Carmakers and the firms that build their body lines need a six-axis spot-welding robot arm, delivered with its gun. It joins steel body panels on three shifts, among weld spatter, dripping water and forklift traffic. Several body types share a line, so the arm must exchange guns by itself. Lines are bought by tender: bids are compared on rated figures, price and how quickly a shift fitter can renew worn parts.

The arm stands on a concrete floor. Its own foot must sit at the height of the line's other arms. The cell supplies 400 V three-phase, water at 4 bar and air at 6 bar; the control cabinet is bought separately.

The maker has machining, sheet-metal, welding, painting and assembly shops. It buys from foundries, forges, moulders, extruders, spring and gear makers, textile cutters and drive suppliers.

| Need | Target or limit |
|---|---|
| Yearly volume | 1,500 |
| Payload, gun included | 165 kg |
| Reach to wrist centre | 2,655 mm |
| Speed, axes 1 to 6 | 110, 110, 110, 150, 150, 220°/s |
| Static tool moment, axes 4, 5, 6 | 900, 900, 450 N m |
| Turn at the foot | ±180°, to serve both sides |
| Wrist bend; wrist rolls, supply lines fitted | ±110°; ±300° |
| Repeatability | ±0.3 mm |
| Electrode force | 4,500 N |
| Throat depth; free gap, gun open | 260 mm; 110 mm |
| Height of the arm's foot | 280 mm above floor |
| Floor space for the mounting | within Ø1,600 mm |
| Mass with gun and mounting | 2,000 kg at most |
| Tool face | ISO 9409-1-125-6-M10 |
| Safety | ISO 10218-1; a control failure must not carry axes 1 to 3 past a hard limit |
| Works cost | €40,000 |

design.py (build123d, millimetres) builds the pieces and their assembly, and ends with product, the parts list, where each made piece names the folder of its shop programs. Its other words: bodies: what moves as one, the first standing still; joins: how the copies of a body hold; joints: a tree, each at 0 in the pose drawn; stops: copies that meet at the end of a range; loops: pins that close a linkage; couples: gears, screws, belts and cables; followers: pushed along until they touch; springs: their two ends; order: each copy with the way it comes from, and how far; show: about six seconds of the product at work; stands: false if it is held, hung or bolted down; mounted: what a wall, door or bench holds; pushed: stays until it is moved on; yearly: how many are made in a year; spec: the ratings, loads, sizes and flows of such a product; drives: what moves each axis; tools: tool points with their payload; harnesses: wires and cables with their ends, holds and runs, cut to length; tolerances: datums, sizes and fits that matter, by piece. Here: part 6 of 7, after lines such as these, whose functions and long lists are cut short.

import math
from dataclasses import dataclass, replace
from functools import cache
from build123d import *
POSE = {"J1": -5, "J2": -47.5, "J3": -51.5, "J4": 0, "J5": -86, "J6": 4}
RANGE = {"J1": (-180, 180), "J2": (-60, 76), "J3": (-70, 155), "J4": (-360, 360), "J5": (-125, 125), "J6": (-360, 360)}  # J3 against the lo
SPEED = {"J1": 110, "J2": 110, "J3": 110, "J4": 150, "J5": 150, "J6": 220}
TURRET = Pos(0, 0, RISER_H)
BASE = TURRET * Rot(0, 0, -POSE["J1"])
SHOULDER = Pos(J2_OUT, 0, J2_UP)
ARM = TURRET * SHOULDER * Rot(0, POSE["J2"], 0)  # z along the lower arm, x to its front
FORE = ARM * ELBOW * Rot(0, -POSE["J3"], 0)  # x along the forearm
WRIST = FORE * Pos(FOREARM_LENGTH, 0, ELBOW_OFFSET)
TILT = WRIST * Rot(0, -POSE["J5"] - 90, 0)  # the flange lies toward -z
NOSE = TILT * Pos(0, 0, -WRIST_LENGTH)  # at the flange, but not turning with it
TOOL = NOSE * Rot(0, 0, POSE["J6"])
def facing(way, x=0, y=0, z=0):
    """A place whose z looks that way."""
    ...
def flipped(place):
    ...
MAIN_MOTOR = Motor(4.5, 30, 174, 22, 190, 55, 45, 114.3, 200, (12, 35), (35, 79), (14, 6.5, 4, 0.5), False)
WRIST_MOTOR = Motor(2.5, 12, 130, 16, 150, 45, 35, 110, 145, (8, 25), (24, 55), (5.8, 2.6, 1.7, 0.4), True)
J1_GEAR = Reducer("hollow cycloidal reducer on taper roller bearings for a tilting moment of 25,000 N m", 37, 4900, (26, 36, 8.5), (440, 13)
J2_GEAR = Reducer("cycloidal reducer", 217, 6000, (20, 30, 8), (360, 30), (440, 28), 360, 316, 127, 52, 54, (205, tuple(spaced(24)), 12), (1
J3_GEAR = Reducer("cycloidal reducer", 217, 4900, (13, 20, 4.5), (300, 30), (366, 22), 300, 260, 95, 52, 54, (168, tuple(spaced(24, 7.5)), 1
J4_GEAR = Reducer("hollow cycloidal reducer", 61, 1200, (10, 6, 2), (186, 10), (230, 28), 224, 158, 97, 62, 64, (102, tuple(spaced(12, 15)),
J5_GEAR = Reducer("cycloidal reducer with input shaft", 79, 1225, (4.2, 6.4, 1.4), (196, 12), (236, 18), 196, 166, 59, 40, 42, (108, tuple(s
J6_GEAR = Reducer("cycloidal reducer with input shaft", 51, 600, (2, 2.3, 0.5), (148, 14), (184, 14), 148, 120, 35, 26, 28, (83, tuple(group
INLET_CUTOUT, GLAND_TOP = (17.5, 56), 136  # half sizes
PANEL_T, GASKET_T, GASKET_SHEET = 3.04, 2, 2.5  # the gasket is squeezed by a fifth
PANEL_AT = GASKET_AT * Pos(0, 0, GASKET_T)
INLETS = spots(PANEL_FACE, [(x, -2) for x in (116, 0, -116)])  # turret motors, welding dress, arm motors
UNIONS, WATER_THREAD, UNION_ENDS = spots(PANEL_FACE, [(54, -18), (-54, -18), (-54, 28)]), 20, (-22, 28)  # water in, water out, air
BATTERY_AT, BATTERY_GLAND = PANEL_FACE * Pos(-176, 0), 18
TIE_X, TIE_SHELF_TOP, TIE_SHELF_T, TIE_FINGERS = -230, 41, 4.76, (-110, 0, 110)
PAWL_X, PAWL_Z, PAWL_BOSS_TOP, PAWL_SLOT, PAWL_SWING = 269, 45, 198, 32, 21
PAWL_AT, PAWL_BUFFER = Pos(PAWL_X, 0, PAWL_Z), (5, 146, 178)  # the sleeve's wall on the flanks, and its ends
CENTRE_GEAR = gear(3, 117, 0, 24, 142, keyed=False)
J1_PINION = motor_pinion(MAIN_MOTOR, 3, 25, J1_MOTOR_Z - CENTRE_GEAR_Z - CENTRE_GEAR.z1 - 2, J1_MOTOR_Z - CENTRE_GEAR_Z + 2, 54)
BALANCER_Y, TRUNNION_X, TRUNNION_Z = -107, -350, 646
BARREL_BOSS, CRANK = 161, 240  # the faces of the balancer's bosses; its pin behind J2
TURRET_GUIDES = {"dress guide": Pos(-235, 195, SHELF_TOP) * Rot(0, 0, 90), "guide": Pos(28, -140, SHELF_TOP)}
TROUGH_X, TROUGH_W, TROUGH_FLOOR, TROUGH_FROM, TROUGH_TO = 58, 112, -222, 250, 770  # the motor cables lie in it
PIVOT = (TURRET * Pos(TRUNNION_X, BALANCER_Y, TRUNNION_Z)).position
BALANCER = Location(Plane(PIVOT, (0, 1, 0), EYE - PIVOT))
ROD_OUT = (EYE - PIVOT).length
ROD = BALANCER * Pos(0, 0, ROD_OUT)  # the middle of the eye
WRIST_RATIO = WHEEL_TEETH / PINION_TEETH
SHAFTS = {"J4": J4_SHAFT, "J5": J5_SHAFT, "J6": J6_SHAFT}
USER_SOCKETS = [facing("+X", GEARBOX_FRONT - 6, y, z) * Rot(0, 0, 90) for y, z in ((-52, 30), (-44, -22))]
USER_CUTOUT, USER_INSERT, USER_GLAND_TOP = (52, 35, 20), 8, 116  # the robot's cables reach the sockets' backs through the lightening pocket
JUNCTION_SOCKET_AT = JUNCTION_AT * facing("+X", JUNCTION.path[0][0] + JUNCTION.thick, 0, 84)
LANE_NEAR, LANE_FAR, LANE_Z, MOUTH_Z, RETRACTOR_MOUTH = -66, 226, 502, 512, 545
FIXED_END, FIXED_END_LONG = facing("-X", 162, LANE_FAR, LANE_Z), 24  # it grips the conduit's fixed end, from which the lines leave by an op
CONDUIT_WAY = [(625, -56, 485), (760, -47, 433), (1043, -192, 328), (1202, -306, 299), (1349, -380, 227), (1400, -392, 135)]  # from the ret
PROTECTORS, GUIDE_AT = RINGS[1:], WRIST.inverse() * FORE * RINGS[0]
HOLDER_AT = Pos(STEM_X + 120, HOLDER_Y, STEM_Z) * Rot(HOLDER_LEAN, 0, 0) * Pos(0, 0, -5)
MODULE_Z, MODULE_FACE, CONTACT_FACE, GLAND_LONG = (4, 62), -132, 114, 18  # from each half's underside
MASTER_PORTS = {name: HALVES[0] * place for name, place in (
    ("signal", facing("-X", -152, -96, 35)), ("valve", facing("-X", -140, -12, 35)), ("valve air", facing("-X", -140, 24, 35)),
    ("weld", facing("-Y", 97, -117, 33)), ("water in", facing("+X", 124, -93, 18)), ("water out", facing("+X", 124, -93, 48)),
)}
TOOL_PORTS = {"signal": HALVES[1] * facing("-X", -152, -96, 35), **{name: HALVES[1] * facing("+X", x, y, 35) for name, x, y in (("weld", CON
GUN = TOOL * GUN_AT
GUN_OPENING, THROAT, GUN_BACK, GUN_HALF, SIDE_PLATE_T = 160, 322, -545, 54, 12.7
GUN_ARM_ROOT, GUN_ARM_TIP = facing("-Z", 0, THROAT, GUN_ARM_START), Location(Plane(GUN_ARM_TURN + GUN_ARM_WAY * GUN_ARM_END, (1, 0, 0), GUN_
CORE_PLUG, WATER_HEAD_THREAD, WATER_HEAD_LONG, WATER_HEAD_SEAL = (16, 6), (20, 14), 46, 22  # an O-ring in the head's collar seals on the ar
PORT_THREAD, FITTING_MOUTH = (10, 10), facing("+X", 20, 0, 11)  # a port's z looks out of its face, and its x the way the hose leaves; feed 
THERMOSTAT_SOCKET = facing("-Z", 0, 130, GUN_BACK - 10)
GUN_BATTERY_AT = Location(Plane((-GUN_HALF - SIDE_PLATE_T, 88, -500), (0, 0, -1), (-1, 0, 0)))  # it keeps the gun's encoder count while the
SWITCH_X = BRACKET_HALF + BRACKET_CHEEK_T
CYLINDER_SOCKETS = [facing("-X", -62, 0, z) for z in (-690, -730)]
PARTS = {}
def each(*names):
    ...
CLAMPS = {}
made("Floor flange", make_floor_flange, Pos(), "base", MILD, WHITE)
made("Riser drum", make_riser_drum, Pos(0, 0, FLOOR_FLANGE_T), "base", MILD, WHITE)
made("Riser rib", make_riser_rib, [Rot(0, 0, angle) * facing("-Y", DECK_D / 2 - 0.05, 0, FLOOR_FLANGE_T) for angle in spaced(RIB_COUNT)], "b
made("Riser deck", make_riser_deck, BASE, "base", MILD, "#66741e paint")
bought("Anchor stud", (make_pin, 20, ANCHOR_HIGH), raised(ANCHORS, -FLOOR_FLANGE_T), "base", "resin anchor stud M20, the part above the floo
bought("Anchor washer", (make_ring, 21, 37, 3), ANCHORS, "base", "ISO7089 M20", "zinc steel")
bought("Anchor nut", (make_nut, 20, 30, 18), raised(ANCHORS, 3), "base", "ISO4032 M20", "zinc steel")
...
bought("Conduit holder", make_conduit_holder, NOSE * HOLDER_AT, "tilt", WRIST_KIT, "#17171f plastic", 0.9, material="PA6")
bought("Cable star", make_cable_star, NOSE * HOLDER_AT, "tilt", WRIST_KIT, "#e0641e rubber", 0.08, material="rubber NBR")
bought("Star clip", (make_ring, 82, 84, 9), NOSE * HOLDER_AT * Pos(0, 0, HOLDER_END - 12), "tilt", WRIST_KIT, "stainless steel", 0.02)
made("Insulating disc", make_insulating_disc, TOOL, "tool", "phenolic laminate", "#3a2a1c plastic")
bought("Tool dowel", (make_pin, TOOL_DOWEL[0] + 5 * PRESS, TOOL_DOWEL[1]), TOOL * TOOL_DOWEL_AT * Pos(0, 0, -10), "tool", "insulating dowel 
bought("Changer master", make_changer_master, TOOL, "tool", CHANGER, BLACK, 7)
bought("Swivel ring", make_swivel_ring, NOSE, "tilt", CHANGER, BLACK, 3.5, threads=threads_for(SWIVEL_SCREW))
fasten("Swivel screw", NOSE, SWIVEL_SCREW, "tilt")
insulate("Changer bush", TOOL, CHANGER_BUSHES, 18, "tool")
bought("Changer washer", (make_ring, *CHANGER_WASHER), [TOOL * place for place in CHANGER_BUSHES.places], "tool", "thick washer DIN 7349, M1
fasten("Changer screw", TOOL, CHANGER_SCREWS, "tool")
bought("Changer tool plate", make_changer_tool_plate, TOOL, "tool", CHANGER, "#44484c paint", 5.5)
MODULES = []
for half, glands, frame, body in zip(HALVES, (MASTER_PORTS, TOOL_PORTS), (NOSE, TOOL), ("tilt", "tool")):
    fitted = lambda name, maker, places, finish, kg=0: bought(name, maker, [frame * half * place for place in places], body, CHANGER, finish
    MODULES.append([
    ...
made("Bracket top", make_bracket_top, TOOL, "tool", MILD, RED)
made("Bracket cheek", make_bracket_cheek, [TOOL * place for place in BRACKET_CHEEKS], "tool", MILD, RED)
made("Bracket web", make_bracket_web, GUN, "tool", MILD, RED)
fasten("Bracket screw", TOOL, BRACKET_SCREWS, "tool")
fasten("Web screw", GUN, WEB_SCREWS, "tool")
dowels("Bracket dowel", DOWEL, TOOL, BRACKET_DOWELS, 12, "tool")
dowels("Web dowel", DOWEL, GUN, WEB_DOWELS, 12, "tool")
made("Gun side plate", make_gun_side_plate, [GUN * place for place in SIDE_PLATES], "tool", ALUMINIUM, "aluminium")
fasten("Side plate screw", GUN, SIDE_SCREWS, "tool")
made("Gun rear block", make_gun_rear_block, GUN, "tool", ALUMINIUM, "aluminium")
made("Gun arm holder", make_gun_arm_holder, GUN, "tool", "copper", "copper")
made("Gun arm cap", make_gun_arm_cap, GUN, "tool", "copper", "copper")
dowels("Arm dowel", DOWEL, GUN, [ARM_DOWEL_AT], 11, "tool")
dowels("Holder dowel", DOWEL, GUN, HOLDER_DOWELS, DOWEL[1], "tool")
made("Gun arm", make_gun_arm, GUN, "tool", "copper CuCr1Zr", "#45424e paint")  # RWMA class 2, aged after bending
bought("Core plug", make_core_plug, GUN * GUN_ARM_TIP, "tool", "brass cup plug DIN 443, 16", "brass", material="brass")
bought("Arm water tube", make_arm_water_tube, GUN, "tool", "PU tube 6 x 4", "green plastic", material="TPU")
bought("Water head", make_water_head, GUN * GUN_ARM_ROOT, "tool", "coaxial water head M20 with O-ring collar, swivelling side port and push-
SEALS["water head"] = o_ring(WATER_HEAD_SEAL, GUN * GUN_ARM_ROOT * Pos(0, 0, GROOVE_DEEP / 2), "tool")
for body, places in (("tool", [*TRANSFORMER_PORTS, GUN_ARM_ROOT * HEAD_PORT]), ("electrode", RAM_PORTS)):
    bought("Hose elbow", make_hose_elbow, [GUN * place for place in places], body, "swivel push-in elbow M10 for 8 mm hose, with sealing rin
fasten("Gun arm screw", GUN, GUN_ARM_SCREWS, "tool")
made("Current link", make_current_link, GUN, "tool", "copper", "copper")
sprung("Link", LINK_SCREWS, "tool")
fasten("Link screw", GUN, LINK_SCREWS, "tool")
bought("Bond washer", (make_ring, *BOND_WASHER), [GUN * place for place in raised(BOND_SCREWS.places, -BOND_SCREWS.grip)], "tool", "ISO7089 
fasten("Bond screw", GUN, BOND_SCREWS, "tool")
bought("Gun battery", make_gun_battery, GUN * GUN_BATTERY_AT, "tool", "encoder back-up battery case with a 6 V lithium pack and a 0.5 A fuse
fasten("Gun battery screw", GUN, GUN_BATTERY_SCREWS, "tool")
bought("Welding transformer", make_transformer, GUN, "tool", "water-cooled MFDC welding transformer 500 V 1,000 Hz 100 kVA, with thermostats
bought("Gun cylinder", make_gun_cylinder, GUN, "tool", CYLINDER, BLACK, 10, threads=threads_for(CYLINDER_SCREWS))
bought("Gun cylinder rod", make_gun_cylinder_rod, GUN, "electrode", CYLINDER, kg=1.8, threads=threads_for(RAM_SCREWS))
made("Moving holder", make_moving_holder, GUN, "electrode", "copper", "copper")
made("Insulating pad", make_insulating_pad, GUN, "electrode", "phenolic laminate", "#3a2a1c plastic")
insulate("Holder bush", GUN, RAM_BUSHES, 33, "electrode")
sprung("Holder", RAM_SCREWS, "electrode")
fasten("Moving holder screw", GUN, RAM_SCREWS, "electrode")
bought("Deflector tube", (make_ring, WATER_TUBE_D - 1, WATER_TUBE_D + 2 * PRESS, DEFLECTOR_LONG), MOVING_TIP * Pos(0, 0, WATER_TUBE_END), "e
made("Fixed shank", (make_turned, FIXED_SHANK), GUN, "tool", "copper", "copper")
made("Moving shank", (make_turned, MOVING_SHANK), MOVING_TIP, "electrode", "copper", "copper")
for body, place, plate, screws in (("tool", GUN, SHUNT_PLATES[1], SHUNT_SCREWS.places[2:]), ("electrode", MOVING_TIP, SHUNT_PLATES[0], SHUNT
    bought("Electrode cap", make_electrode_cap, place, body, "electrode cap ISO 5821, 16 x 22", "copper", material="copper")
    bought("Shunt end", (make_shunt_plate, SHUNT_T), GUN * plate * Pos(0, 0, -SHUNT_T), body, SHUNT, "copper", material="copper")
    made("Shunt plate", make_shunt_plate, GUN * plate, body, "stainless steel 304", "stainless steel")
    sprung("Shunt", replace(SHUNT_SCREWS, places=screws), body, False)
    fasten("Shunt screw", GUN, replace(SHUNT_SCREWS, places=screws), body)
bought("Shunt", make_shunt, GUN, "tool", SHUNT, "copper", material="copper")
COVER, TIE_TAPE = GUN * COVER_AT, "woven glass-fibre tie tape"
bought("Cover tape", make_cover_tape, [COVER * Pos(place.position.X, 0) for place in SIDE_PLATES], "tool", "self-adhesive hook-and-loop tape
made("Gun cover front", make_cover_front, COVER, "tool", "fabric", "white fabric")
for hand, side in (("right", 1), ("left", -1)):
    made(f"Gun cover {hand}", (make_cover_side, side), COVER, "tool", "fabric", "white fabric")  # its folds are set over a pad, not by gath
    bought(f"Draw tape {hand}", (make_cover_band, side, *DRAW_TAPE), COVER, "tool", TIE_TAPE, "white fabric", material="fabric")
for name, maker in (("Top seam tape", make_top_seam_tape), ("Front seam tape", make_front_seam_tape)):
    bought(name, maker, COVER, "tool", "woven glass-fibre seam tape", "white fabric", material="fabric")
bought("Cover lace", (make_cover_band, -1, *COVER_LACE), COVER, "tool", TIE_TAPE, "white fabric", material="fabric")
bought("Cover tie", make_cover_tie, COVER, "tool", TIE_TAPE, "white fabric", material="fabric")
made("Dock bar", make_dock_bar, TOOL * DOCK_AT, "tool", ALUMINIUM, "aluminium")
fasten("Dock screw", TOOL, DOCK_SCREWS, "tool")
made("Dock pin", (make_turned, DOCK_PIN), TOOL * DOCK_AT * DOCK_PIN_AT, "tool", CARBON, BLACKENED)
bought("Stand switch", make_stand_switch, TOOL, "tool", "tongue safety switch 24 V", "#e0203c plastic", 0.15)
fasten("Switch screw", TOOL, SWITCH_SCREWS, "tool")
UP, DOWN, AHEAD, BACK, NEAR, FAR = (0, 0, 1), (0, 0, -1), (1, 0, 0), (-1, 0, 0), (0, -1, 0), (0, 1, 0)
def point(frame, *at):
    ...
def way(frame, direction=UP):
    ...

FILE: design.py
def place_of(copy):
    name, number = copy.rsplit("-", 1)
    return PARTS[name].places[int(number) - 1]


def put(what, travel=40, frame=None, direction=UP):
    """One step; with no frame, the way is given in the first piece's own."""
    what = [what] if isinstance(what, str) else list(what)
    return {"put": what, "from": way(frame or place_of(what[0]), direction), "travel": travel}


def fit(*whats, travel=0):
    """Screws, pins, keys and washers go in along their own axes; those that stand alike share a step."""
    steps = {}
    for copy in (copy for what in whats for copy in (each(what) if isinstance(what, str) else what)):
        name = copy.rsplit("-", 1)[0]
        step = put(copy, travel or PARTS[name].maker[2] + 2)
        steps.setdefault((name, *(round(value, 3) for value in step["from"])), {**step, "put": []})["put"].append(copy)
    return list(steps.values())


def round_neck(name, aside=90):
    """A flange's screws, which come in toward the forearm's axis and then along it."""
    outward = lambda place: way(AXIS, Vector(*point(AXIS.inverse() * place)[:2]).normalized() * aside)
    return [{"put": [copy], "path": [way(place, (0, 0, PARTS[name].maker[2] + 2)), outward(place)]} for copy, place in zip(each(name), PARTS[name].places)]


def aside(name, first, steps, travel, frame=Pos(), direction=UP):
    """Builds a group on the bench and puts it in."""
    return [{"group": name, "steps": [{"put": [first] if isinstance(first, str) else first}, *steps]}, put(f"@{name}", travel, frame, direction)]


def motor_steps(axis):
    return [*aside(f"{axis} motor", MOTORS[axis][:4], [put(MOTORS[axis][4], 10), *(put(copy, 80) for copy in MOTOR_GEARS[axis])], 130, MOTOR_PLACES[axis], DOWN), *fit(MOTOR_SCREWS[axis])]


def reducer_steps(axis, travel, parts=(), steps=()):
    *unit, seal = UNITS[axis]
    direction = DOWN if axis == "J1" else UP
    return aside(f"{axis} reducer", [*unit, *parts], [put(seal, 20, direction=DOWN), *steps], travel, place_of(unit[0]), direction)


def clamp_steps(*names):
    return [step for name in names for step in (put(CLAMPS[name][1], 20), put(CLAMPS[name][2], 75), *fit(CLAMPS[name][3]))]


def journal_steps(axis):
    return [put(journal, 25, AXIS, direction) for journal, direction in zip(SHAFT_ENDS[axis], (DOWN, UP))]


def mitre_steps(body, *keys):
    shim, wheel = MITRES[body]
    return [put(shim, 60, direction=DOWN), *(put(copy, 6) for copy in keys), put(wheel, 60, direction=DOWN)]


def cross_steps(n, body):
    keys, inner_bearing, _ = CROSS_PARTS[n]
    return aside(f"cross shaft {n + 1}", f"Cross shaft-{n + 1}", [put(inner_bearing, 40, direction=DOWN), *mitre_steps(body, keys[0])], 100, TILT, NEAR)


ORDER = [
    {"put": ["Floor flange-1"]}, put("Riser drum-1"), put(each("Riser rib"), 260, Pos()), put("Riser deck-1"),
    *fit("Anchor stud", "Anchor washer", "Anchor nut", "Locating pin", "Gauge fork", travel=45), *fit("Gauge screw"),
    *aside("pedestal", "Base-1", [
        *aside("pipe", "Cable pipe-1", [put(SEALS["pipe"], 25, direction=DOWN), *fit("Edge guard", travel=15)], 40), *fit("Pipe screw"), put("J1 dowel-1", 15),
        *reducer_steps("J1", 170, ["J1 reducer input-1"], [put(SEALS["J1"], 10)]), *fit("J1 carrier screw"), put("Centre gear-1", 80), *fit("Centre gear screw"),
        *aside("pawl", "Stop pawl-1", [put("Pawl buffer-1", 45)], 260), put("Pawl pin-1", 105, direction=DOWN), put("Purge elbow-1", 15),
    ], 50),
    *fit("Base washer", travel=10), *fit("Base bolt"), *(put(washer, 10) for washer in each("Earth washer")), *fit("Earth screw"),
    *aside("turret", "Turret-1", [put("Index dog-1", 10), *fit("Dog screw"), put("Stop lug-1", 15), *fit("Lug screw"), put("Pipe seal-1", 100)], 140), *fit("J1 case screw"), *clamp_steps(*TURRET_GUIDES),
    *reducer_steps("J2", 40), put("J2 nut ring-1", 110), *fit("J2 case screw"), *motor_steps("J1"), *motor_steps("J2"),
    put("Crush tube-1", 10), *fit("J2 bumper", travel=10), *fit(each("Bumper screw")[:1], "Crush tube screw"), *fit(PLUGS["turret"], travel=10),
    put("Lower arm-1", 80, ARM, NEAR), *fit("J2 carrier screw"),
    *aside("balancer", "Balancer barrel-1", [
        *aside("spring pack", "Balancer rod-1", [put("Spring seat-1", 60, ROD, DOWN), put("Rod nut-1", 40, ROD, DOWN)], 560, ROD),
        # a press holds the front plate down against the springs while its screws go in, and the pins go in with the arm upright; the order shows neither
        put("Inner spring-1", 660), put("Middle spring-1", 660), put("Outer spring-1", 660), put("Balancer front plate-1", 300), *fit("Barrel screw"), put("Guide bush-1", 330), *fit("Bush screw"),
        put("Rod wiper-1", 250, ROD), put("Rod eye-1", 40, ROD), *fit("Eye lock screw"), put(EYE_BEARING), *(put(rings, 25) for rings in TRUNNION_BEARINGS), put("Balancer cover-1", 10), *fit("Balancer cover screw"),
    ], 900, ROD, DOWN),
    *fit("Trunnion", "Eye pin", travel=150), *fit("Trunnion screw", "Blanking screw", "Eye pin screw"), *fit(CAP_PLUGS, travel=15),
    *({"put": [copy], "path": [[0, 38, 0], [-85, 0, 0], [0, 0, 290], [-110, 0, 0], [0, 0, 190]]} for copy in each("End washer", "End screw")),
    *aside("cable plate", "Turret cable plate-1", clamp_steps("turret", "turret dress"), 80, TURRET, NEAR), *fit("Cable plate screw"),
    *aside("elbow", "Elbow housing-1", [
        put("Elbow cover-1", 10), *fit("Elbow cover screw"), *fit("J3 bumper", travel=10), *fit(each("Bumper screw")[1:]),
        *reducer_steps("J3", 40), put("J3 nut ring-1", 80), *fit("J3 case screw"), *motor_steps("J3"), *fit("User socket", travel=10), *fit("User socket screw"),
    ], 40, FORE, FAR),
    *fit("J3 carrier screw"),
    *aside("inner shafts", "J5 shaft-1", [
        *journal_steps("J5"), put(J5_BEARINGS[0], 40, AXIS, DOWN), put(SHAFT_KEYS["J5"][0], 6), put("J5 wheel-1", 30, AXIS, DOWN),
        *aside("innermost shaft", "J6 shaft-1", journal_steps("J6"), 1110, AXIS), put(SHAFT_KEYS["J6"][0], 6), put("J6 wheel-1", 40, AXIS, DOWN), put(J6_BEARINGS[0], 15, AXIS, DOWN),
    ], 120, AXIS),
    *aside("outer shaft", "J4 shaft-1", [
        *journal_steps("J4"), put(J4_BEARINGS[0], 60, AXIS, DOWN), put("Bearing plate-1", 60, AXIS, DOWN), put(SEALS["plate"], 20, AXIS, DOWN), put("Gearbox seal-1", 40, AXIS, DOWN),
        put(SHAFT_KEYS["J4"][0], 6), put("J4 wheel-1", 40, AXIS, DOWN), put(J4_BEARINGS[1], 70),
    ], 1060, AXIS),
    put("Forearm dowel-1", 15), put("Forearm-1", 1010), *round_neck("Forearm washer"), *round_neck("Forearm screw"),
    put("Forearm dowel-2", 15), put("J4 adapter-1", 380), put("Adapter seal-1", 380, AXIS), *fit("Adapter screw"), put(SHAFT_KEYS["J4"][1], 8),
    *reducer_steps("J4", 350, ["J4 reducer input-1"]), *fit("J4 case screw"),
    put(SEALS["J4"], 250), put("Thrust tube-1", 250), put("Shim 56-1", 70), put(J5_BEARINGS[1], 70), *mitre_steps("J5 shaft", SHAFT_KEYS["J5"][1]), put(J6_BEARINGS[1], 30), *mitre_steps("J6 shaft", SHAFT_KEYS["J6"][1]),
    put("Wrist body-1", 250, WRIST, AHEAD), *round_neck("Wrist screw"), put("Neck pad-1", 10, direction=DOWN),
    *cross_steps(0, "upper cross"),
    *reducer_steps("J5", 60, ["J5 reducer input-1"], mitre_steps("J5 input", INPUT_KEYS["J5 input"])), *fit("J5 case screw"),
    put("Tilt housing-1", 260, TILT, NEAR), put("Tilt seal-1", 60, TILT, NEAR), put(SUPPORT_BEARING, 50), *cross_steps(1, "lower cross"),
    *(step for n, (keys, _, outer_bearing) in enumerate(CROSS_PARTS) for step in (put(keys[1], 6), put(f"Cross gear-{n + 1}"), put(outer_bearing, 15))),
    *fit("Cover dowel", travel=15), put("Cover gasket-1", 20), put("Wrist cover-1", 20, TILT, NEAR), *fit("Wrist cover screw"), *fit("Cheek dowel", travel=15),
    put(SEALS["J5"], 10), put("Tilt cheek-1", 20, TILT, FAR), *fit("J5 carrier screw", "Cheek screw"),
    *reducer_steps("J6", 60, ["J6 reducer input-1"], mitre_steps("J6 input", INPUT_KEYS["J6 input"])), *fit("J6 case screw"), *fit(PLUGS["wrist"], travel=15),
    put("Tool flange-1", 10, TOOL, DOWN), *fit("Flange screw"),
    *(step for axis in SHAFTS for step in motor_steps(axis)), *fit(PLUGS["elbow"], travel=10),
    *clamp_steps("lower", "upper", "elbow"),
    *fit("Arm cover", "Arm bridge", "Arm hood", "Arm dress plate", "Fork pocket", travel=60), *fit("Arm cover screw", "Bridge screw", "Hood screw", "Dress plate screw", "Pocket screw"),
    *(put(bracket, 10, direction=DOWN) for bracket in each("Tie bracket")), put("Spare terminal plate-1", 10, TURRET, FAR), *fit("Tie bracket screw", "Elbow bracket screw", "Terminal plate screw"),
    *clamp_steps("lower dress", "upper dress"),
    *aside("deck", "Elbow deck-1", [put("Dress bracket-1", 10, FORE, AHEAD), *clamp_steps("elbow dress")], 120, FORE), put("Retractor tray-1", 10), *fit("Deck screw"), put("Retractor mouth-1", 70, FORE), put("Retractor anchor-1", 70, FORE),
    *aside("junction", "Junction plate-1", [*fit("Junction socket", each("Water union")[5:], travel=25), put(each("Union nut")[5:], 25, direction=DOWN), *fit("Junction socket screw")], 60, FORE, FAR), *fit("Junction plate screw"),
    put("Panel gasket-1", 10),
    *aside("panel", "Connector panel-1", [put("Tie shelf-1", 10, BASE, AHEAD), *fit("Inlet connector", each("Water union")[:3], "Battery case", travel=25), put(each("Union nut")[:3], 25, direction=DOWN), *fit("Inlet screw", "Battery screw")], 240, BASE * PANEL_AT),
    *aside("unions", "Union bracket-1", [put(each("Water union")[3:5], 25), put(each("Union nut")[3:5], 25, direction=DOWN)], 30, BASE * PANEL_AT), *fit("Panel screw"),
    put("Guide stay-1", 60, WRIST), *fit("Stay screw"), put("Conduit guide-1", 80, WRIST, NEAR), *fit("Conduit guide screw"),
    put("Wrist clamp-1", 60, NOSE, DOWN), *fit("Collar screw"), put(["Conduit holder-1", "Cable star-1", "Star clip-1"], 10, NOSE, AHEAD), put(each("Conduit protector"), 60, FORE, NEAR),  # rings, cable blocks, straps and lids really close after their cables are laid

    put("Tool dowel-1", 15), put("Insulating disc-1", 30, TOOL, DOWN), put(["Changer master-1", "Swivel ring-1", *MODULES[0]], 50, TOOL, DOWN), *fit("Changer bush", "Changer washer", travel=90), *fit("Changer screw", "Swivel screw"),
    *fit("Junction plug", "User plug", travel=25), put("Retractor lid-1", 70), *fit("Retractor latch", travel=10),
    *aside("gun", "Bracket top-1", [
        put("Bracket cheek-1", 10), put("Bracket web-1", 10, TOOL, BACK), put("Bracket cheek-2", 10, TOOL, BACK), *fit("Bracket dowel", travel=15), put(["Changer tool plate-1", *MODULES[1]], 15), *fit("Bracket screw"),
        put("Dock bar-1", 10, TOOL, AHEAD), *fit("Dock screw"), put("Dock pin-1", 25), put("Stand switch-1", 10, TOOL, AHEAD), *fit("Switch screw"),
        *aside("gun body", "Welding transformer-1", [
            *fit(each("Hose elbow")[:4], travel=12), put("Gun side plate-1", 10), put("Gun rear block-1", 10, GUN, BACK), put("Gun arm holder-1", 10, GUN, BACK), put(["Gun cylinder-1", "Gun cylinder rod-1"], 10, GUN, BACK),
            put("Insulating pad-1", 10), *aside("moving holder", "Moving holder-1", fit(each("Hose elbow")[5:], travel=12), 10, GUN), *fit("Holder bush", "Holder washer", "Holder spring washer", travel=55), *fit("Moving holder screw"),
            put(each("Shunt", "Shunt end"), 60, GUN, BACK), *fit("Shunt plate", "Shunt spring washer", travel=5), *fit("Shunt screw"), put("Gun side plate-2", 10, GUN, BACK), *fit("Holder dowel", travel=26), *fit("Side plate screw"),
            put("Current link-1", 10), *fit("Link washer", "Link spring washer", travel=10), *fit("Link screw"), *fit("Bond washer", travel=10), *fit("Bond screw"), put("Gun battery-1", 10), *fit("Gun battery screw"), *fit("Web dowel", travel=15),
            put("Deflector tube-1", 40, GUN), put("Moving shank-1", 220, GUN), put("Electrode cap-2", 15, GUN),
            put("Arm dowel-1", 15, direction=DOWN), put("Gun arm-1", 100, GUN, FAR), put("Gun arm cap-1", 70, GUN, FAR), *fit("Gun arm screw"), put("Core plug-1", 10), put("Fixed shank-1", 30, GUN, DOWN), {"put": ["Arm water tube-1"], "in_place": "threaded"},
            *aside("water head", "Water head-1", [put(SEALS["water head"], 20, direction=DOWN)], 50, GUN, DOWN), put("Hose elbow-5", 12), put("Electrode cap-1", 15, GUN, DOWN),
        ], 100, GUN),
        *fit("Web screw"), put(each("Cover tape"), 10, COVER), *({"put": [cloth], "in_place": "threaded"} for cloth in each("Gun cover front", "Gun cover right", "Gun cover left", "Front seam tape", "Top seam tape")),  # the sewn bag is drawn over the bent arm
        *({"put": [tape], "in_place": "tied"} for tape in each("Cover lace", "Draw tape right", "Draw tape left", "Cover tie")),
    ], 40, TOOL, DOWN),
]

# ---------------------------------------------------------------- joins

WELDS = [
    ("Riser drum-1", "Floor flange-1"), ("Riser deck-1", "Riser drum-1"), *((rib, plate) for rib in each("Riser rib") for plate in ("Floor flange-1", "Riser deck-1")),
    *((cheek, plate) for cheek in each("Bracket cheek") for plate in ("Bracket top-1", "Bracket web-1")),
    *((journal, f"{axis} shaft-1") for axis in SHAFTS for journal in SHAFT_ENDS[axis]), ("Tie shelf-1", "Connector panel-1"), ("Dress bracket-1", "Elbow deck-1"),
]
PRESS_FITS = [
    *((f"{axis} wheel-1", SHAFT_ENDS[axis][0]) for axis in SHAFTS),
    *((rings[0], seat) for axis, pair in zip(SHAFTS, (J4_BEARINGS, J5_BEARINGS, J6_BEARINGS)) for rings, seat in zip(pair, SHAFT_ENDS[axis])), (J6_BEARINGS[1][1], "Large mitre gear-1"),
    (SUPPORT_BEARING[0], "Wrist body-1"), (SUPPORT_BEARING[1], "Tilt housing-1"), ("Tilt seal-1", "Tilt housing-1"), ("Gearbox seal-1", "Bearing plate-1"), ("Adapter seal-1", "J4 adapter-1"),
    *zip(each("Large mitre gear", "Small mitre gear"), ("J5 front journal-1", "J5 reducer input-1", "J6 front journal-1", "Cross shaft-1", "Cross shaft-2", "J6 reducer input-1")),
    *((copy, f"Cross shaft-{n + 1}") for n, (_, inner, outer) in enumerate(CROSS_PARTS) for copy in (f"Cross gear-{n + 1}", inner[0], outer[0])),
    *((rings[1], "Balancer barrel-1") for rings in TRUNNION_BEARINGS), (EYE_BEARING[1], "Rod eye-1"), ("Rod wiper-1", "Guide bush-1"), ("Pipe seal-1", "Turret-1"),
    ("J1 dowel-1", "Base-1"), ("Pawl pin-1", "Base-1"), ("Forearm dowel-1", "Elbow housing-1"), ("Forearm dowel-2", "Forearm-1"), *((pin, "Bracket top-1") for pin in each("Bracket dowel")), *((pin, "Gun rear block-1") for pin in each("Web dowel")),
    *((pin, "Riser deck-1") for pin in each("Locating pin")), *((pin, "Tilt housing-1") for pin in each("Cheek dowel", "Cover dowel")), *((pin, "Gun arm holder-1") for pin in each("Holder dowel", "Arm dowel")),  # m6 in H7
    ("Core plug-1", "Gun arm-1"), ("Deflector tube-1", "Moving holder-1"), ("Tool dowel-1", "Tool flange-1"), ("Dock pin-1", "Dock bar-1"),
    ("Fixed shank-1", "Gun arm-1"), ("Moving shank-1", "Moving holder-1"), ("Electrode cap-1", "Fixed shank-1"), ("Electrode cap-2", "Moving shank-1"),  # self-holding 1:10 tapers that seal the water and knock out again
    ("Arm water tube-1", "Water head-1"),  # a push-in collet
]
SEAMS = [
    ("Gun cover right-1", "Gun cover left-1"), ("Front seam tape-1", "Gun cover front-1"), ("Top seam tape-1", "Gun cover left-1"), ("Cover lace-1", "Gun cover left-1"), ("Cover tie-1", "Cover lace-1"),
    *((cloth, f"Gun cover {hand}-1") for hand in ("right", "left") for cloth in ("Gun cover front-1", f"Draw tape {hand}-1")),
]
JOINS = [
    *([*pair, "weld"] for pair in WELDS), *([*pair, "press"] for pair in PRESS_FITS), ["Wrist clamp-1", "J6 reducer case-1", "clamp"], ["Pawl buffer-1", "Stop pawl-1", "glue"], ["Neck pad-1", "Wrist body-1", "glue"], *([*pair, "sew"] for pair in SEAMS), *([guard, "Cable pipe-1", "glue"] for guard in each("Edge guard")),
    *(join for tape, plate in zip(each("Cover tape"), each("Gun side plate")) for join in ([tape, plate, "glue"], [tape, "Gun cover front-1", "sew"])),
]

# ---------------------------------------------------------------- joints and drives

BODIES = {"base": []}
for name, item in PARTS.items():
    for copy, body in zip(each(name), item.bodies):
        BODIES.setdefault(body, []).append(copy)


def hinge(name, on, moves, frame, direction=UP):
    limits = {"range": [end - POSE[name] for end in RANGE[name]]} if name in RANGE else {}
    return {"name": name, "type": "hinge", "on": on, "moves": moves, "at": point(frame), "axis": way(frame, direction), **limits}


def spindle(body, on, frame):
    return hinge(body, on, body, frame)


def meshed(follows, drive, ratio, follower, driver, **more):
    return {"follows": follows, "drive": drive, "ratio": ratio, "between": [follower, driver], **more}


def geared_down(follows, axis, ratio):
    return meshed(follows, axis, ratio, f"{axis} reducer input-1", f"{axis} reducer crank-1", unit=True)


def rod_out(j2):
    return ((TURRET * SHOULDER * Rot(0, j2, 0) * Pos(-CRANK, BALANCER_Y, 0)).position - PIVOT).length - ROD_OUT


JOINTS = [
    hinge("J1", "base", "turret", TURRET),
    hinge("J2", "turret", "lower arm", ARM, FAR),
    hinge("J3", "lower arm", "elbow", FORE, NEAR),
    hinge("J4", "elbow", "wrist", WRIST, AHEAD),
    hinge("J5", "wrist", "tilt", WRIST, NEAR),
    hinge("J6", "tilt", "tool", TOOL),
    {"name": "gun", "type": "slide", "on": "tool", "moves": "electrode", "at": point(GUN), "axis": way(GUN), "range": [0, GUN_OPENING]},
    hinge("balancer", "turret", "balancer", BALANCER, AHEAD),
    {"name": "balancer rod", "type": "slide", "on": "balancer", "moves": "balancer rod", "at": point(ROD), "axis": way(ROD), "range": [math.floor(rod_out(0)) - 1, math.ceil(rod_out(RANGE["J2"][1]))]},
    {**hinge("J1 pawl", "base", "J1 pawl", BASE * PAWL_AT, AHEAD), "range": [-PAWL_SWING, PAWL_SWING]},
    spindle("J1 centre gear", "turret", TURRET),
    *(spindle(f"{axis} rotor", "turret" if axis in ("J1", "J2") else "elbow", place) for axis, place in MOTOR_PLACES.items()),
    *(spindle(f"{axis} shaft", "elbow", AXIS) for axis in SHAFTS), spindle("J5 input", "tilt", J5_INPUT),
    spindle("upper cross", "tilt", UPPER_CROSS), spindle("lower cross", "tilt", LOWER_CROSS), spindle("J6 input", "tilt", J6_INPUT),
    *({**hinge(f"protector {n}", link, f"protector {n}", FORE * place), "type": "ball", "slack": True} for n, (place, link) in enumerate(zip(PROTECTORS, ("wrist", "wrist", "tilt")), 1)),
]
# The wrist is a differential: the J5 shaft also turns with J4, and the J6 shaft with J4 and J5. A couple has one drive, so these terms are left to the controller
# The J5 input is counted against the tilt housing and its shaft against the elbow housing, so their 1:1 mitres are listed with the ratio between the two counts
COUPLES = [
    geared_down("J1 centre gear", "J1", -J1_GEAR.ratio), meshed("J1 rotor", "J1 centre gear", CENTRE_GEAR.teeth / J1_PINION.teeth, "J1 pinion-1", "Centre gear-1"),
    geared_down("J2 rotor", "J2", -J2_GEAR.ratio), geared_down("J3 rotor", "J3", -J3_GEAR.ratio), geared_down("J4 shaft", "J4", J4_GEAR.ratio),
    geared_down("J5 input", "J5", 1 - J5_GEAR.ratio), meshed("J5 shaft", "J5 input", J5_GEAR.ratio / (J5_GEAR.ratio - 1), "Large mitre gear-1", "Large mitre gear-2"),
    geared_down("J6 input", "J6", -J6_GEAR.ratio), meshed("lower cross", "J6 input", -1, "Small mitre gear-3", "Small mitre gear-4"),
    meshed("upper cross", "lower cross", -1, "Cross gear-1", "Cross gear-2"), meshed("J6 shaft", "upper cross", 1, "Small mitre gear-1", "Small mitre gear-2"),
    *(meshed(f"{axis} rotor", f"{axis} shaft", -WRIST_RATIO, f"{axis} pinion-1", f"{axis} wheel-1") for axis in SHAFTS),
]
REDUCER_EFFICIENCY, MESH_EFFICIENCY, PEAK_FACTOR = 0.85, 0.98, 2.5
TRAINS = {  # motor, ratio and number of the meshes before the reducer, reducer
    "J1": (MAIN_MOTOR, CENTRE_GEAR.teeth / J1_PINION.teeth, 1, J1_GEAR), "J2": (MAIN_MOTOR, 1, 0, J2_GEAR), "J3": (MAIN_MOTOR, 1, 0, J3_GEAR),
    "J4": (WRIST_MOTOR, WRIST_RATIO, 1, J4_GEAR), "J5": (WRIST_MOTOR, WRIST_RATIO, 2, J5_GEAR), "J6": (WRIST_MOTOR, WRIST_RATIO, 4, J6_GEAR),
}
TORQUE = {axis: min(unit.rated, 10 * math.floor(motor.torque * ratio * unit.ratio * REDUCER_EFFICIENCY * MESH_EFFICIENCY**meshes / 10)) for axis, (motor, ratio, meshes, unit) in TRAINS.items()}
GUN_FORCE = 4500
DRIVES = [
    *({"joint": axis, "by": MOTORS[axis][:2], "rated": rated, "peak": PEAK_FACTOR * rated, "speed": SPEED[axis], "brake": True, **({"with": f"J{int(axis[1]) - 1}"} if axis in ("J5", "J6") else {})} for axis, rated in TORQUE.items()),  # the J6 motor turns with J4 as well
    {"joint": "gun", "by": ["Gun cylinder-1", "Gun cylinder rod-1"], "rated": GUN_FORCE, "peak": 1.3 * GUN_FORCE, "speed": 300, "brake": True},
]

# ---------------------------------------------------------------- wiring
# All supplies come from the controller's cabinet through the three connectors on the base; its stop button cuts the drives and drops the brakes.
# Their modules have crimp contacts for one core each: 40 A (1.5 to 6 mm2) for the phases and earths of J1 to J3; 16 A (0.5 to 4 mm2) for those of the other motors and for the brakes;
# screened 4 A (0.1 to 0.5 mm2) for the encoders; 10 A (0.14 to 2.5 mm2) for signals; and 100 A (16 to 35 mm2) for the welding supply and its earth. Water and air have unions of their own.
# Breakers, fuses and the water's flow switch are in the cabinet too. Each motor and the transformer has an earth core, and the base an earth screw.
#   400 V three-phase, one amplifier each: J1 to J3 18 A, J4 to J6 8 A, gun cylinder 6 A, and 2.5 times that for a second, by a screened motor cable each.
#   24 V, 1 A each: the seven brakes, by a pair in each motor cable. 24 V, 2 A: user sockets, changer and stand switch.
#   User socket 1 works the changer's valve and reads its sensors: the gun is unlocked only while the stand switch is closed, and the robot moves off only while it is locked.
#   User socket 2 reads the transformer's two thermostats, either of which stops the welding.
#   5 V, 0.3 A each: the seven encoders, by screened twisted pairs. 6 V keeps their counts: the third pair of each of the robot's six cables goes straight to the base's battery case, and the gun has its own.
#   500 V 1,000 Hz, 200 A in pulses, 60 A thermal: the welding transformer, from the weld controller. Its 10 kA run by shunt and moving holder to the work, and back by the arm, which a lead bonds to the earthed case.
#   Water at 4 bar, 15 litres a minute: transformer and both electrodes in parallel. Air at 6 bar: the changer's valve.
# The three bundles that pass J1 are torsion cables and hoses in loose sleeves. Each lies in a wide free loop on the floor of the base, so that its whole length shares the twist.

MOTOR_CORES = (("U", "black"), ("V", "brown"), ("W", "grey"), ("PE", "green-yellow"), ("BK+", "red 1 mm2"), ("BK-", "blue 1 mm2"))
ENCODER_CORES = (("5V", "red"), ("0V", "black"), ("SD+", "white"), ("SD-", "green"), ("6V", "orange"), ("0VB", "blue"))
SIGNAL_CORES = (("24V", "brown"), ("0V", "blue"), ("IN", "black"), ("OUT", "white"))
USER_LINES = (  # name, cores, amps
    ("changer", (("LOCK", "white"), ("24V", "brown"), ("UNLOCK", "green"), ("LOCKED", "yellow"), ("UNLOCKED", "grey"), ("PRESENT", "pink"), ("0V", "blue"), ("PRESSURE", "red")), 0.5),
    ("thermostat", (("WINDING+", "brown"), ("WINDING-", "white"), ("DIODES+", "blue"), ("DIODES-", "black")), 0.1),
)
CONDUIT = "black sleeve 76"  # soft PU on a wire helix, ribs undrawn: a stiff corrugated tube would kink at the holder with J5 fully up
SLEEVE, LOOP_SLEEVE, JOINT_SLEEVE, WIDE_SLEEVE, CUFF = "grey sleeve", "grey sleeve 58", "grey sleeve 66", "grey sleeve 86", 34
CABLE_D = {"1x35": 12.6, "4x4+2x1 screened": 13.5, "4x2.5+2x1 screened": 12, "4x1.5+2x1 screened": 10, "6x0.5 screened twisted-pair": 9, "4x0.5 screened twisted-pair": 6.2, "4x0.5": 5.7, "8x0.5": 7.6}


def cable(kind, start, end, name, cores, amps, first=1, onto=1):
    loads = {"PE": 0, "BK+": 1, "BK-": 1}
    return {"kind": f"{kind} robot cable", "d": CABLE_D[kind], "from": start, "to": end, "cores": [[f"{name} {net}", str(first + k), str(onto + k), colour, loads.get(net, amps)] for k, (net, colour) in enumerate(cores)]}


def motor_cables(axes):
    cables = []
    for n, axis in enumerate(axes):
        size, amps = (2.5, 8) if axis in SHAFTS else (4, 18)
        cables += [cable(f"4x{size}+2x1 screened", "inlet", f"{axis} power", axis, MOTOR_CORES, amps, 10 * n + 1), cable("6x0.5 screened twisted-pair", "strip", f"{axis} encoder", axis, ENCODER_CORES, 0.3, 6 * n + 1)]
    return cables


def encoder_tails(axes):
    """Behind the inlet the encoder cables lose their jackets: two pairs go to the inlet, the third to the battery."""
    pins = lambda n: [*(f"inlet.{10 * n + k}" for k in (7, 8, 9, 10)), *(f"battery.{2 * n + k}" for k in (1, 2))]
    return [[f"{axis} {net}", f"strip.{6 * n + k + 1}", pins(n)[k], f"0.5 mm2 {colour}", 0.3] for n, axis in enumerate(axes) for k, (net, colour) in enumerate(ENCODER_CORES)]


def user_line(n, start, finish, first=1, onto=1):
    name, cores, amps = USER_LINES[n - 1]
    return cable(f"{len(cores)}x0.5", start, finish, name, cores, amps, first, onto)


def end(on, by, place, **more):
    return {"on": on, "by": by, "at": point(place), "out": way(place), **more}


def multipole(on, place, amps, **more):
    """amps: what its largest contacts carry."""
    return end(on, "heavy-duty", place, row=way(place, FAR), amps=amps, keyed="coding pins", fitted_in_place=True, **more)


def motor_ends(axes):
    motor = lambda axis: WRIST_MOTOR if axis in SHAFTS else MAIN_MOTOR
    return {f"{axis} {use}": end(MOTORS[axis][0], plug, MOTOR_PLACES[axis] * motor(axis).socket(use == "encoder"), keyed=f"insert clocked for {axis}") for axis in axes for use, plug in (("power", "M23 6"), ("encoder", "M17 6"))}


def hold(frame, at, direction, **more):
    return {"at": point(frame, *at), "along": way(frame, direction), **more}


def clamped(*names):
    return {name: hold(CLAMPS[name][0], (0, 0, 0), FAR, by=CLAMPS[name][1][0]) for name in names}


def cuffs(start, finish):
    """Where a wide sleeve is gathered and tied between two dress clamps."""
    return {f"{name} cuff": hold(CLAMPS[name][0], (0, side * CUFF, 0), FAR) for name, side in ((start, 1), (finish, -1))}


def sleeved(start, length, finish, frame, *points):
    return [run(start, CUFF, f"{start} cuff"), run(f"{start} cuff", length - 2 * CUFF, f"{finish} cuff", frame, *points, cover=WIDE_SLEEVE), run(f"{finish} cuff", CUFF, finish)]


def run(start, length, finish, frame=Pos(), *points, cover=None):
    via = [start, length, *(point(frame, *at) for at in points), finish]
    return {"via": via, "cover": cover} if cover else via


def hose(colour, d, start, finish):
    return {"kind": f"{colour} PU hose {d}x{round(0.6 * d)}", "d": d, "from": start, "to": finish}


def gun_lines(start, power, encoder, signal):
    onto = (1, 1, 1) if power != signal else (4, 10, 16)
    return [cable("4x1.5+2x1 screened", start, power, "gun", MOTOR_CORES, 6, 4, onto[0]), cable("4x0.5 screened twisted-pair", start, encoder, "gun", ENCODER_CORES[:4], 0.3, 10, onto[1]), cable("4x0.5", start, signal, "tool", SIGNAL_CORES, 2, 16, onto[2])]


def weld_lines(start, finish):
    return [cable("1x35", start, finish, "weld", (core,), 60, pin, pin) for pin, core in enumerate((("U", "black"), ("V", "brown"), ("PE", "green-yellow")), 1)]


def base_ends(n, side, axes, d):
    """A motor harness's inlet, the end of its encoder cables' jackets, and its plug on the battery case."""
    return {
        "inlet": inlet(n, 40), "strip": {"by": "strip", **hold(BASE, (TIE_X - 62, TIE_FINGERS[n] + 3 * side, TIE_SHELF_TOP + d / 2 + 18), (1, -0.1 * side, -0.6))},
        "battery": end("Battery case-1", f"Micro-Fit 2x{len(axes)}", BASE * flipped(BATTERY_AT) * Pos(0, 6 * side, BATTERY_GLAND), row=way(BASE, FAR)),
    }


def inlet(n, amps):
    return multipole(f"Inlet connector-{n + 1}", BASE * flipped(INLETS[n]) * Pos(0, 0, PANEL_T), amps)


def union_ends(names, first, outer=False):
    mouth = Pos(0, 0, UNION_ENDS[1]) if outer else facing("-Z", z=UNION_ENDS[0])
    return {name: end(f"Water union-{n}", "fitting", place_of(f"Water union-{n}") * mouth) for n, name in enumerate(names, first)}


def elbow_mouth(n):
    return place_of(f"Hose elbow-{n}") * FITTING_MOUTH


def electrode_hose(name, colour, after, source, finish, length, *points):
    """From an elbow on the transformer to an electrode's elbow, or to the water head."""
    far = end(f"Hose elbow-{finish}", "fitting", elbow_mouth(finish)) if finish else end("Water head-1", "fitting", WATER_HEAD_MOUTH)
    ends = {"manifold": end(f"Hose elbow-{source}", "fitting", elbow_mouth(source)), "electrode": far}
    return {"name": name, "after": after, "ends": ends, "runs": [run("manifold", length, "electrode", GUN, *points)], "cables": [hose(colour, 8, "manifold", "electrode")]}


def base_tie(n, d):
    return hold(BASE, (TIE_X, TIE_FINGERS[n], TIE_SHELF_TOP + d / 2), AHEAD, tie="Tie shelf-1")


def changer_ends(frame, glands, first):
    plug = lambda name: "M12 8" if name == "valve" else "lead" if name in ("signal", "weld") else "fitting"
    return {name: end(f"Module gland-{n}", plug(name), frame * port * Pos(0, 0, GLAND_LONG)) for n, (name, port) in enumerate(glands.items(), first)}


TURRET_AXES, ARM_AXES = ("J1", "J2"), ("J3", "J4", "J5", "J6")
ARM_CUFFS = {  # the motor cables' wide sleeves are gathered where they stand clear of the castings
    "turret cuff": hold(TURRET, (212, -285, 458), (1, 0, 0.2)), "lower cuff": hold(ARM, (TROUGH_X, -302, 195), (0, 0.1, 1)),
    "upper cuff": hold(CLAMPS["upper"][0], (0, CUFF, 0), FAR), "elbow cuff": hold(FORE, (140, -187, 215), (0.73, 0.3, 0.61)),
}
WATER_HEAD_MOUTH = GUN * GUN_ARM_ROOT * Pos(0, 0, WATER_HEAD_LONG)
GUN_ENDS = {
    "battery": end("Gun battery-1", "lead", GUN * GUN_BATTERY_AT * facing("+X", 32, 0, 11)), "thermostats": end("Welding transformer-1", "M12 4", GUN * THERMOSTAT_SOCKET),
    **changer_ends(TOOL, TOOL_PORTS, len(MASTER_PORTS) + 1), "switch": end("Stand switch-1", "lead", TOOL * facing("-Y", SWITCH_X + 32, -127, -236)),
    **{name: end("Gun cylinder-1", plug, GUN * socket) for name, plug, socket in zip(("power", "encoder"), ("M23 6", "M17 6"), CYLINDER_SOCKETS)},
    **{name: end("Welding transformer-1", by, GUN * facing("-Z", x, 160, GUN_BACK)) for name, by, x in (("feed", "fitting", -36), ("primary", "lead", 0), ("return", "fitting", 36))},
}
HARNESSES = [
    {
        "name": "Turret motors", "after": "Panel gasket-1",
        "ends": {**base_ends(0, -1, TURRET_AXES, 28), **motor_ends(TURRET_AXES)},
        "holds": {"base": base_tie(0, 28), "fork": hold(TURRET, (-246, 144, 466), BACK, tie="Tie bracket-3"), "wall": hold(TURRET, (-304, 144, 745), UP, tie="Tie bracket-2"), "tail": hold(TURRET, (-20, 190, 840), (0.6, 0, -0.8))},
        "runs": [
            run("inlet", 81, "strip"), run("battery", 370, "strip", BASE, (-370, 140, 128), (-350, 20, 128), (-340, -76, 118), cover="twisted"), run("strip", 66, "base"),
            run("base", 1470, "fork", BASE, (-130, -145, 50), (-40, -230, 30), (70, -245, 20), (170, -175, 16), (205, -70, 16), (170, 40, 20), (90, 70, 70), (30, 36, 170), (25, 36, 340), (-23, 82, 440), (-128, 130, 450), cover="braid"),
            run("fork", 465, "J1 power", TURRET, (-355, 185, 510), (-310, 215, 612), (-230, 210, 577)), run("fork", 446, "J1 encoder", TURRET, (-345, 185, 520), (-300, 215, 622), (-220, 210, 602)), run("fork", 352, "wall", TURRET, (-345, 140, 520), cover="ties"),
            run("wall", 480, "tail", TURRET, (-298, 150, 860), (-200, 170, 945), (-90, 180, 920), cover=LOOP_SLEEVE),
            run("tail", 270, "J2 power"), run("tail", 290, "J2 encoder"),
        ],
        "wires": encoder_tails(TURRET_AXES),
        "cables": motor_cables(TURRET_AXES),
    },
    {
        "name": "Arm motors", "after": "Panel gasket-1",
        "ends": {
            **base_ends(2, 1, ARM_AXES, 39), **motor_ends(ARM_AXES),
            **{f"user {n}": multipole("Elbow housing-1", FORE * flipped(place) * Pos(0, 0, USER_INSERT), 10, drawn=f"User socket-{n}") for n, place in enumerate(USER_SOCKETS, 1)},
        },
        "holds": {"base": base_tie(2, 39), **clamped("turret", "lower", "upper", "elbow"), **ARM_CUFFS, "top": hold(FORE, (206, -40, 396), FAR), "far": hold(FORE, (196, 172, 300), DOWN)},
        "runs": [
            run("inlet", 79, "strip"), run("battery", 160, "strip", cover="twisted"), run("strip", 66, "base"),
            run("base", 1310, "turret", BASE, (-130, 135, 50), (-40, 200, 35), (60, 215, 25), (145, 160, 25), (160, 70, 60), (100, 0, 125), (25, -30, 170), (12, -32, 330), (10, -55, 388), (16, -105, 397), (16, -175, 400), (30, -255, 440), cover="braid"),
            run("turret", 67, "turret cuff"), run("turret cuff", 475, "lower cuff", TURRET, (309, -295, 530), (330, -297, 606), (312, -297, 699), (262, -298, 790), cover=JOINT_SLEEVE), run("lower cuff", 142, "lower"),
            run("lower", 555, "upper", ARM, (TROUGH_X, -246, 420), (TROUGH_X, -246, 650), (TROUGH_X, -280, 750), cover=SLEEVE),
            run("upper", CUFF, "upper cuff"), run("upper cuff", 540, "elbow cuff", FORE, (98, -306, -50), (10, -306, -44), (-30, -306, 16), (0, -304, 107), (82, -245, 180), cover=JOINT_SLEEVE), run("elbow cuff", 93, "elbow"),
            run("elbow", 232, "top", FORE, (230, -165, 340), (222, -152, 382), (208, -110, 398), cover="ties"), run("top", 267, "far", FORE, (204, 70, 396), (200, 145, 370), cover=SLEEVE),
            run("top", 128, "J4 power"), run("top", 155, "J4 encoder"), run("top", 210, "J5 power", FORE, (190, 45, 425)), run("top", 205, "J5 encoder", FORE, (190, 40, 425)),
            run("far", 440, "J3 power", FORE, (268, 146, 125)), run("far", 465, "J3 encoder", FORE, (284, 148, 125)), run("far", 240, "J6 power"), run("far", 210, "J6 encoder"),
            run("far", 500, "user 1", FORE, (275, 145, 150), (250, 80, 55), (205, 10, 35), (205, -40, 30)), run("far", 540, "user 2", FORE, (285, 140, 150), (255, 80, 20), (205, 10, -15), (205, -35, -22)),
        ],
        "wires": encoder_tails(ARM_AXES),
        "cables": [*motor_cables(ARM_AXES), user_line(1, "inlet", "user 1", 41), user_line(2, "inlet", "user 2", 49)],
    },
    {
        "name": "Lower dress", "after": "Panel gasket-1",
        "ends": {
            "inlet": inlet(1, 100), **union_ends(("water in", "water out", "air in"), 1), **union_ends(("feed", "return", "air"), 6),
            "junction": multipole("Junction plate-1", FORE * flipped(JUNCTION_SOCKET_AT) * Pos(0, 0, PANEL_T), 100, drawn="Junction socket-1"),
        },
        "holds": {
            "base": base_tie(1, 52), "cheek": hold(TURRET, (-246, -358, 439), AHEAD, tie="Tie bracket-1"),
            **clamped("turret dress", "lower dress", "upper dress", "elbow dress"), **cuffs("turret dress", "lower dress"), **cuffs("upper dress", "elbow dress"),
            "wall cuff": hold(FORE, (305, 170, 240), (0.2, 0.1, -1)),
            "gearbox": hold(FORE, (205, 190, 96), BACK, tie="Tie bracket-4"), "fan": hold(FORE, (-160, 245, 195), (-0.3, 0, 1)),
        },
        "runs": [
            run("inlet", 166, "base"), run("water in", 212, "base"), run("water out", 212, "base"), run("air in", 220, "base"),
            run(
                "base", 2160, "cheek", BASE, (-130, -45, 45), (-70, -140, 30), (30, -200, 30), (125, -165, 30), (160, -80, 30), (130, -10, 40), (60, 20, 65), (-5, 25, 125), (-20, 20, 200), (-20, 22, 330),
                (-44, 69, 400), (-101, 164, 400), (-171, 208, 397), (-255, 216, 397), (-351, 171, 395), (-403, 35, 390), (-439, -142, 400), (-412, -290, 430), cover="braid",
            ),
            run("cheek", 292, "turret dress", cover="ties"),
            *sleeved("turret dress", 765, "lower dress", TURRET, (171, -360, 546), (245, -360, 604), (282, -360, 688), (265, -360, 787), (197, -360, 872)),
            run("lower dress", 455, "upper dress", cover="ties"),
            *sleeved("upper dress", 960, "elbow dress", FORE, (-10, -320, -150), (-85, -320, -80), (-109, -320, 12), (-87, -315, 135), (-7, -315, 258), (101, -310, 353)),
            run("elbow dress", 525, "wall cuff", FORE, (304, -110, 412), (296, 30, 404), (296, 135, 350), cover="black sleeve"), run("wall cuff", 240, "gearbox", FORE, (325, 185, 150), cover="ties"),
            run("gearbox", 430, "fan", FORE, (60, 215, 115), (-50, 235, 118), cover="ties"), run("fan", 240, "junction", cover="ties"), run("fan", 250, "feed"), run("fan", 221, "return"), run("fan", 200, "air"),
        ],
        "cables": [*weld_lines("inlet", "junction"), *gun_lines("inlet", "junction", "junction", "junction"), hose("black", 22, "water in", "feed"), hose("red", 22, "water out", "return"), hose("black", 16, "air in", "air")],
    },
    {
        "name": "Upper dress", "after": "User plug-2",
        "ends": {
            "junction": multipole("Junction socket-1", FORE * JUNCTION_SOCKET_AT * Pos(0, 0, GLAND_TOP), 100, drawn="Junction plug-1"), **union_ends(("feed", "return", "air"), 6, True),
            **{f"user {n}": multipole(f"User socket-{n}", FORE * place * Pos(0, 0, USER_GLAND_TOP), 10, drawn=f"User plug-{n}") for n, place in enumerate(USER_SOCKETS, 1)},
            **changer_ends(NOSE, MASTER_PORTS, 1),
        },
        "holds": {
            "tail": hold(FORE, (285, 225, 400), UP), "anchor": hold(FORE * FIXED_END, (0, 0, 0), UP, by="Retractor anchor-1"),
            "guide": hold(WRIST * GUIDE_AT, (0, 0, 0), UP, by="Conduit guide-1"), "holder": hold(NOSE * HOLDER_AT, (0, 0, 40), DOWN, by="Conduit holder-1"),
            "fork": hold(NOSE, (-16, -344, -62), (-0.8, 0, 0.6)), "fan": hold(NOSE, (280, -160, 55), (0, 0.45, -0.9)), "modules": hold(NOSE, (-165, -225, 8), (-0.75, 0.6, -0.25)),
        },
        "runs": [
            run("junction", 165, "tail"), run("feed", 250, "tail"), run("return", 265, "tail"), run("air", 290, "tail"),
            run("user 1", 650, "tail", FORE, (408, -10, 15), (350, 90, 20), (300, 225, 90), (290, 245, 220)), run("user 2", 695, "tail", FORE, (410, -5, -40), (350, 100, -15), (305, 235, 80), (295, 255, 220)),
            run("tail", 178, "anchor", cover=SLEEVE),
            run("anchor", 1815, "guide", FORE, (-120, 235, LANE_Z), (-220, 195, LANE_Z), (-258, 80, LANE_Z), (-220, -40, LANE_Z), (-120, -75, LANE_Z), (400, LANE_NEAR, MOUTH_Z), (540, LANE_NEAR, MOUTH_Z), *CONDUIT_WAY[:2], cover=CONDUIT),
            run("guide", 780, "holder", FORE, *CONDUIT_WAY[2:], cover=CONDUIT),
            run("holder", 274, "fork", NOSE, (92, -344, -100), cover="ties"),
            run("fork", 585, "fan", NOSE, (-40, -330, 15), (25, -300, 95), (150, -270, 130), (255, -215, 115), cover="ties"), run("fork", 218, "modules", NOSE, (-100, -285, -2), cover="ties"),
            run("modules", 195, "signal"), run("modules", 275, "valve"), run("modules", 300, "valve air"), run("fan", 260, "weld"), run("fan", 213, "water in"), run("fan", 193, "water out"),
        ],
        "cables": [
            *weld_lines("junction", "weld"), *gun_lines("junction", "signal", "signal", "signal"), user_line(1, "user 1", "valve"), user_line(2, "user 2", "signal", onto=20),
            hose("green", 19, "feed", "water in"), hose("red", 19, "return", "water out"), hose("yellow", 8, "air", "valve air"),
        ],
    },
    {
        "name": "Gun servo", "ends": {name: GUN_ENDS[name] for name in ("signal", "power", "encoder", "switch", "battery", "thermostats")},
        "holds": {"fork": hold(TOOL, (-235, -70, -215), DOWN), "motor": hold(GUN, (-175, 12, -730), (0.9, -0.4, 0))},
        "runs": [
            run("signal", 136, "fork"), run("fork", 560, "power", TOOL, (-215, 120, -440)), run("fork", 570, "switch", TOOL, (-110, -170, -310), (0, -200, -335), (110, -185, -290)),
            run("fork", 510, "motor", TOOL, (-200, 140, -410)), run("motor", 64, "encoder"), run("motor", 250, "battery", cover="ties"),
            run("fork", 580, "thermostats", TOOL, (-200, 120, -380), (-110, 215, -410), (-30, 200, -435)),
        ],
        "wires": [["gun 6V", "battery.1", "encoder.5", "AWG22 red", 0.1], ["gun 0VB", "battery.2", "encoder.6", "AWG22 black", 0.1]],
        "cables": [*gun_lines("signal", "power", "encoder", "switch"), user_line(2, "signal", "thermostats", 20)],
    },
    {
        "name": "Arm bond", "after": "Bond screw-2",
        "ends": {name: {"on": f"Bond screw-{n + 1}", "by": "ring M6", "at": point(place_of(f"Bond washer-{n + 1}")), "out": way(GUN, out)} for n, (name, out) in enumerate((("arm", NEAR), ("case", FAR)))},
        "runs": [run("arm", 120, "case")],
        "wires": [["weld PE", "arm.1", "case.1", "10 mm2 green-yellow flex"]],
    },

    *(
        {"name": f"Gun {finish}", "ends": {name: GUN_ENDS[name] for name in (start, finish)}, "runs": [run(start, length, finish, TOOL, (out, 260 - out, -120), (out - 110, out - 25, -130), (x, out, -250), (x, 175, -400))], "cables": lines}
        for start, finish, length, out, x, lines in (  # level round the changer, then down behind the bracket
            ("weld", "primary", 675, 188, 0, weld_lines("weld", "primary")), ("water in", "feed", 810, 218, -36, [hose("green", 19, "water in", "feed")]), ("water out", "return", 845, 240, 36, [hose("red", 19, "water out", "return")]),
        )
    ),
    electrode_hose("Moving electrode feed", "green", "Shunt-1", 1, 6, 224, (42, 109, -385), (42, 92, -427), (42, 54, -443)),
    electrode_hose("Moving electrode return", "red", "Shunt-1", 2, 7, 212, (-42, 109, -370), (-42, 92, -412), (-42, 54, -426)),
    electrode_hose("Fixed electrode feed", "green", "Hose elbow-5", 3, None, 102),
    electrode_hose("Fixed electrode return", "red", "Hose elbow-5", 4, 5, 107),
]
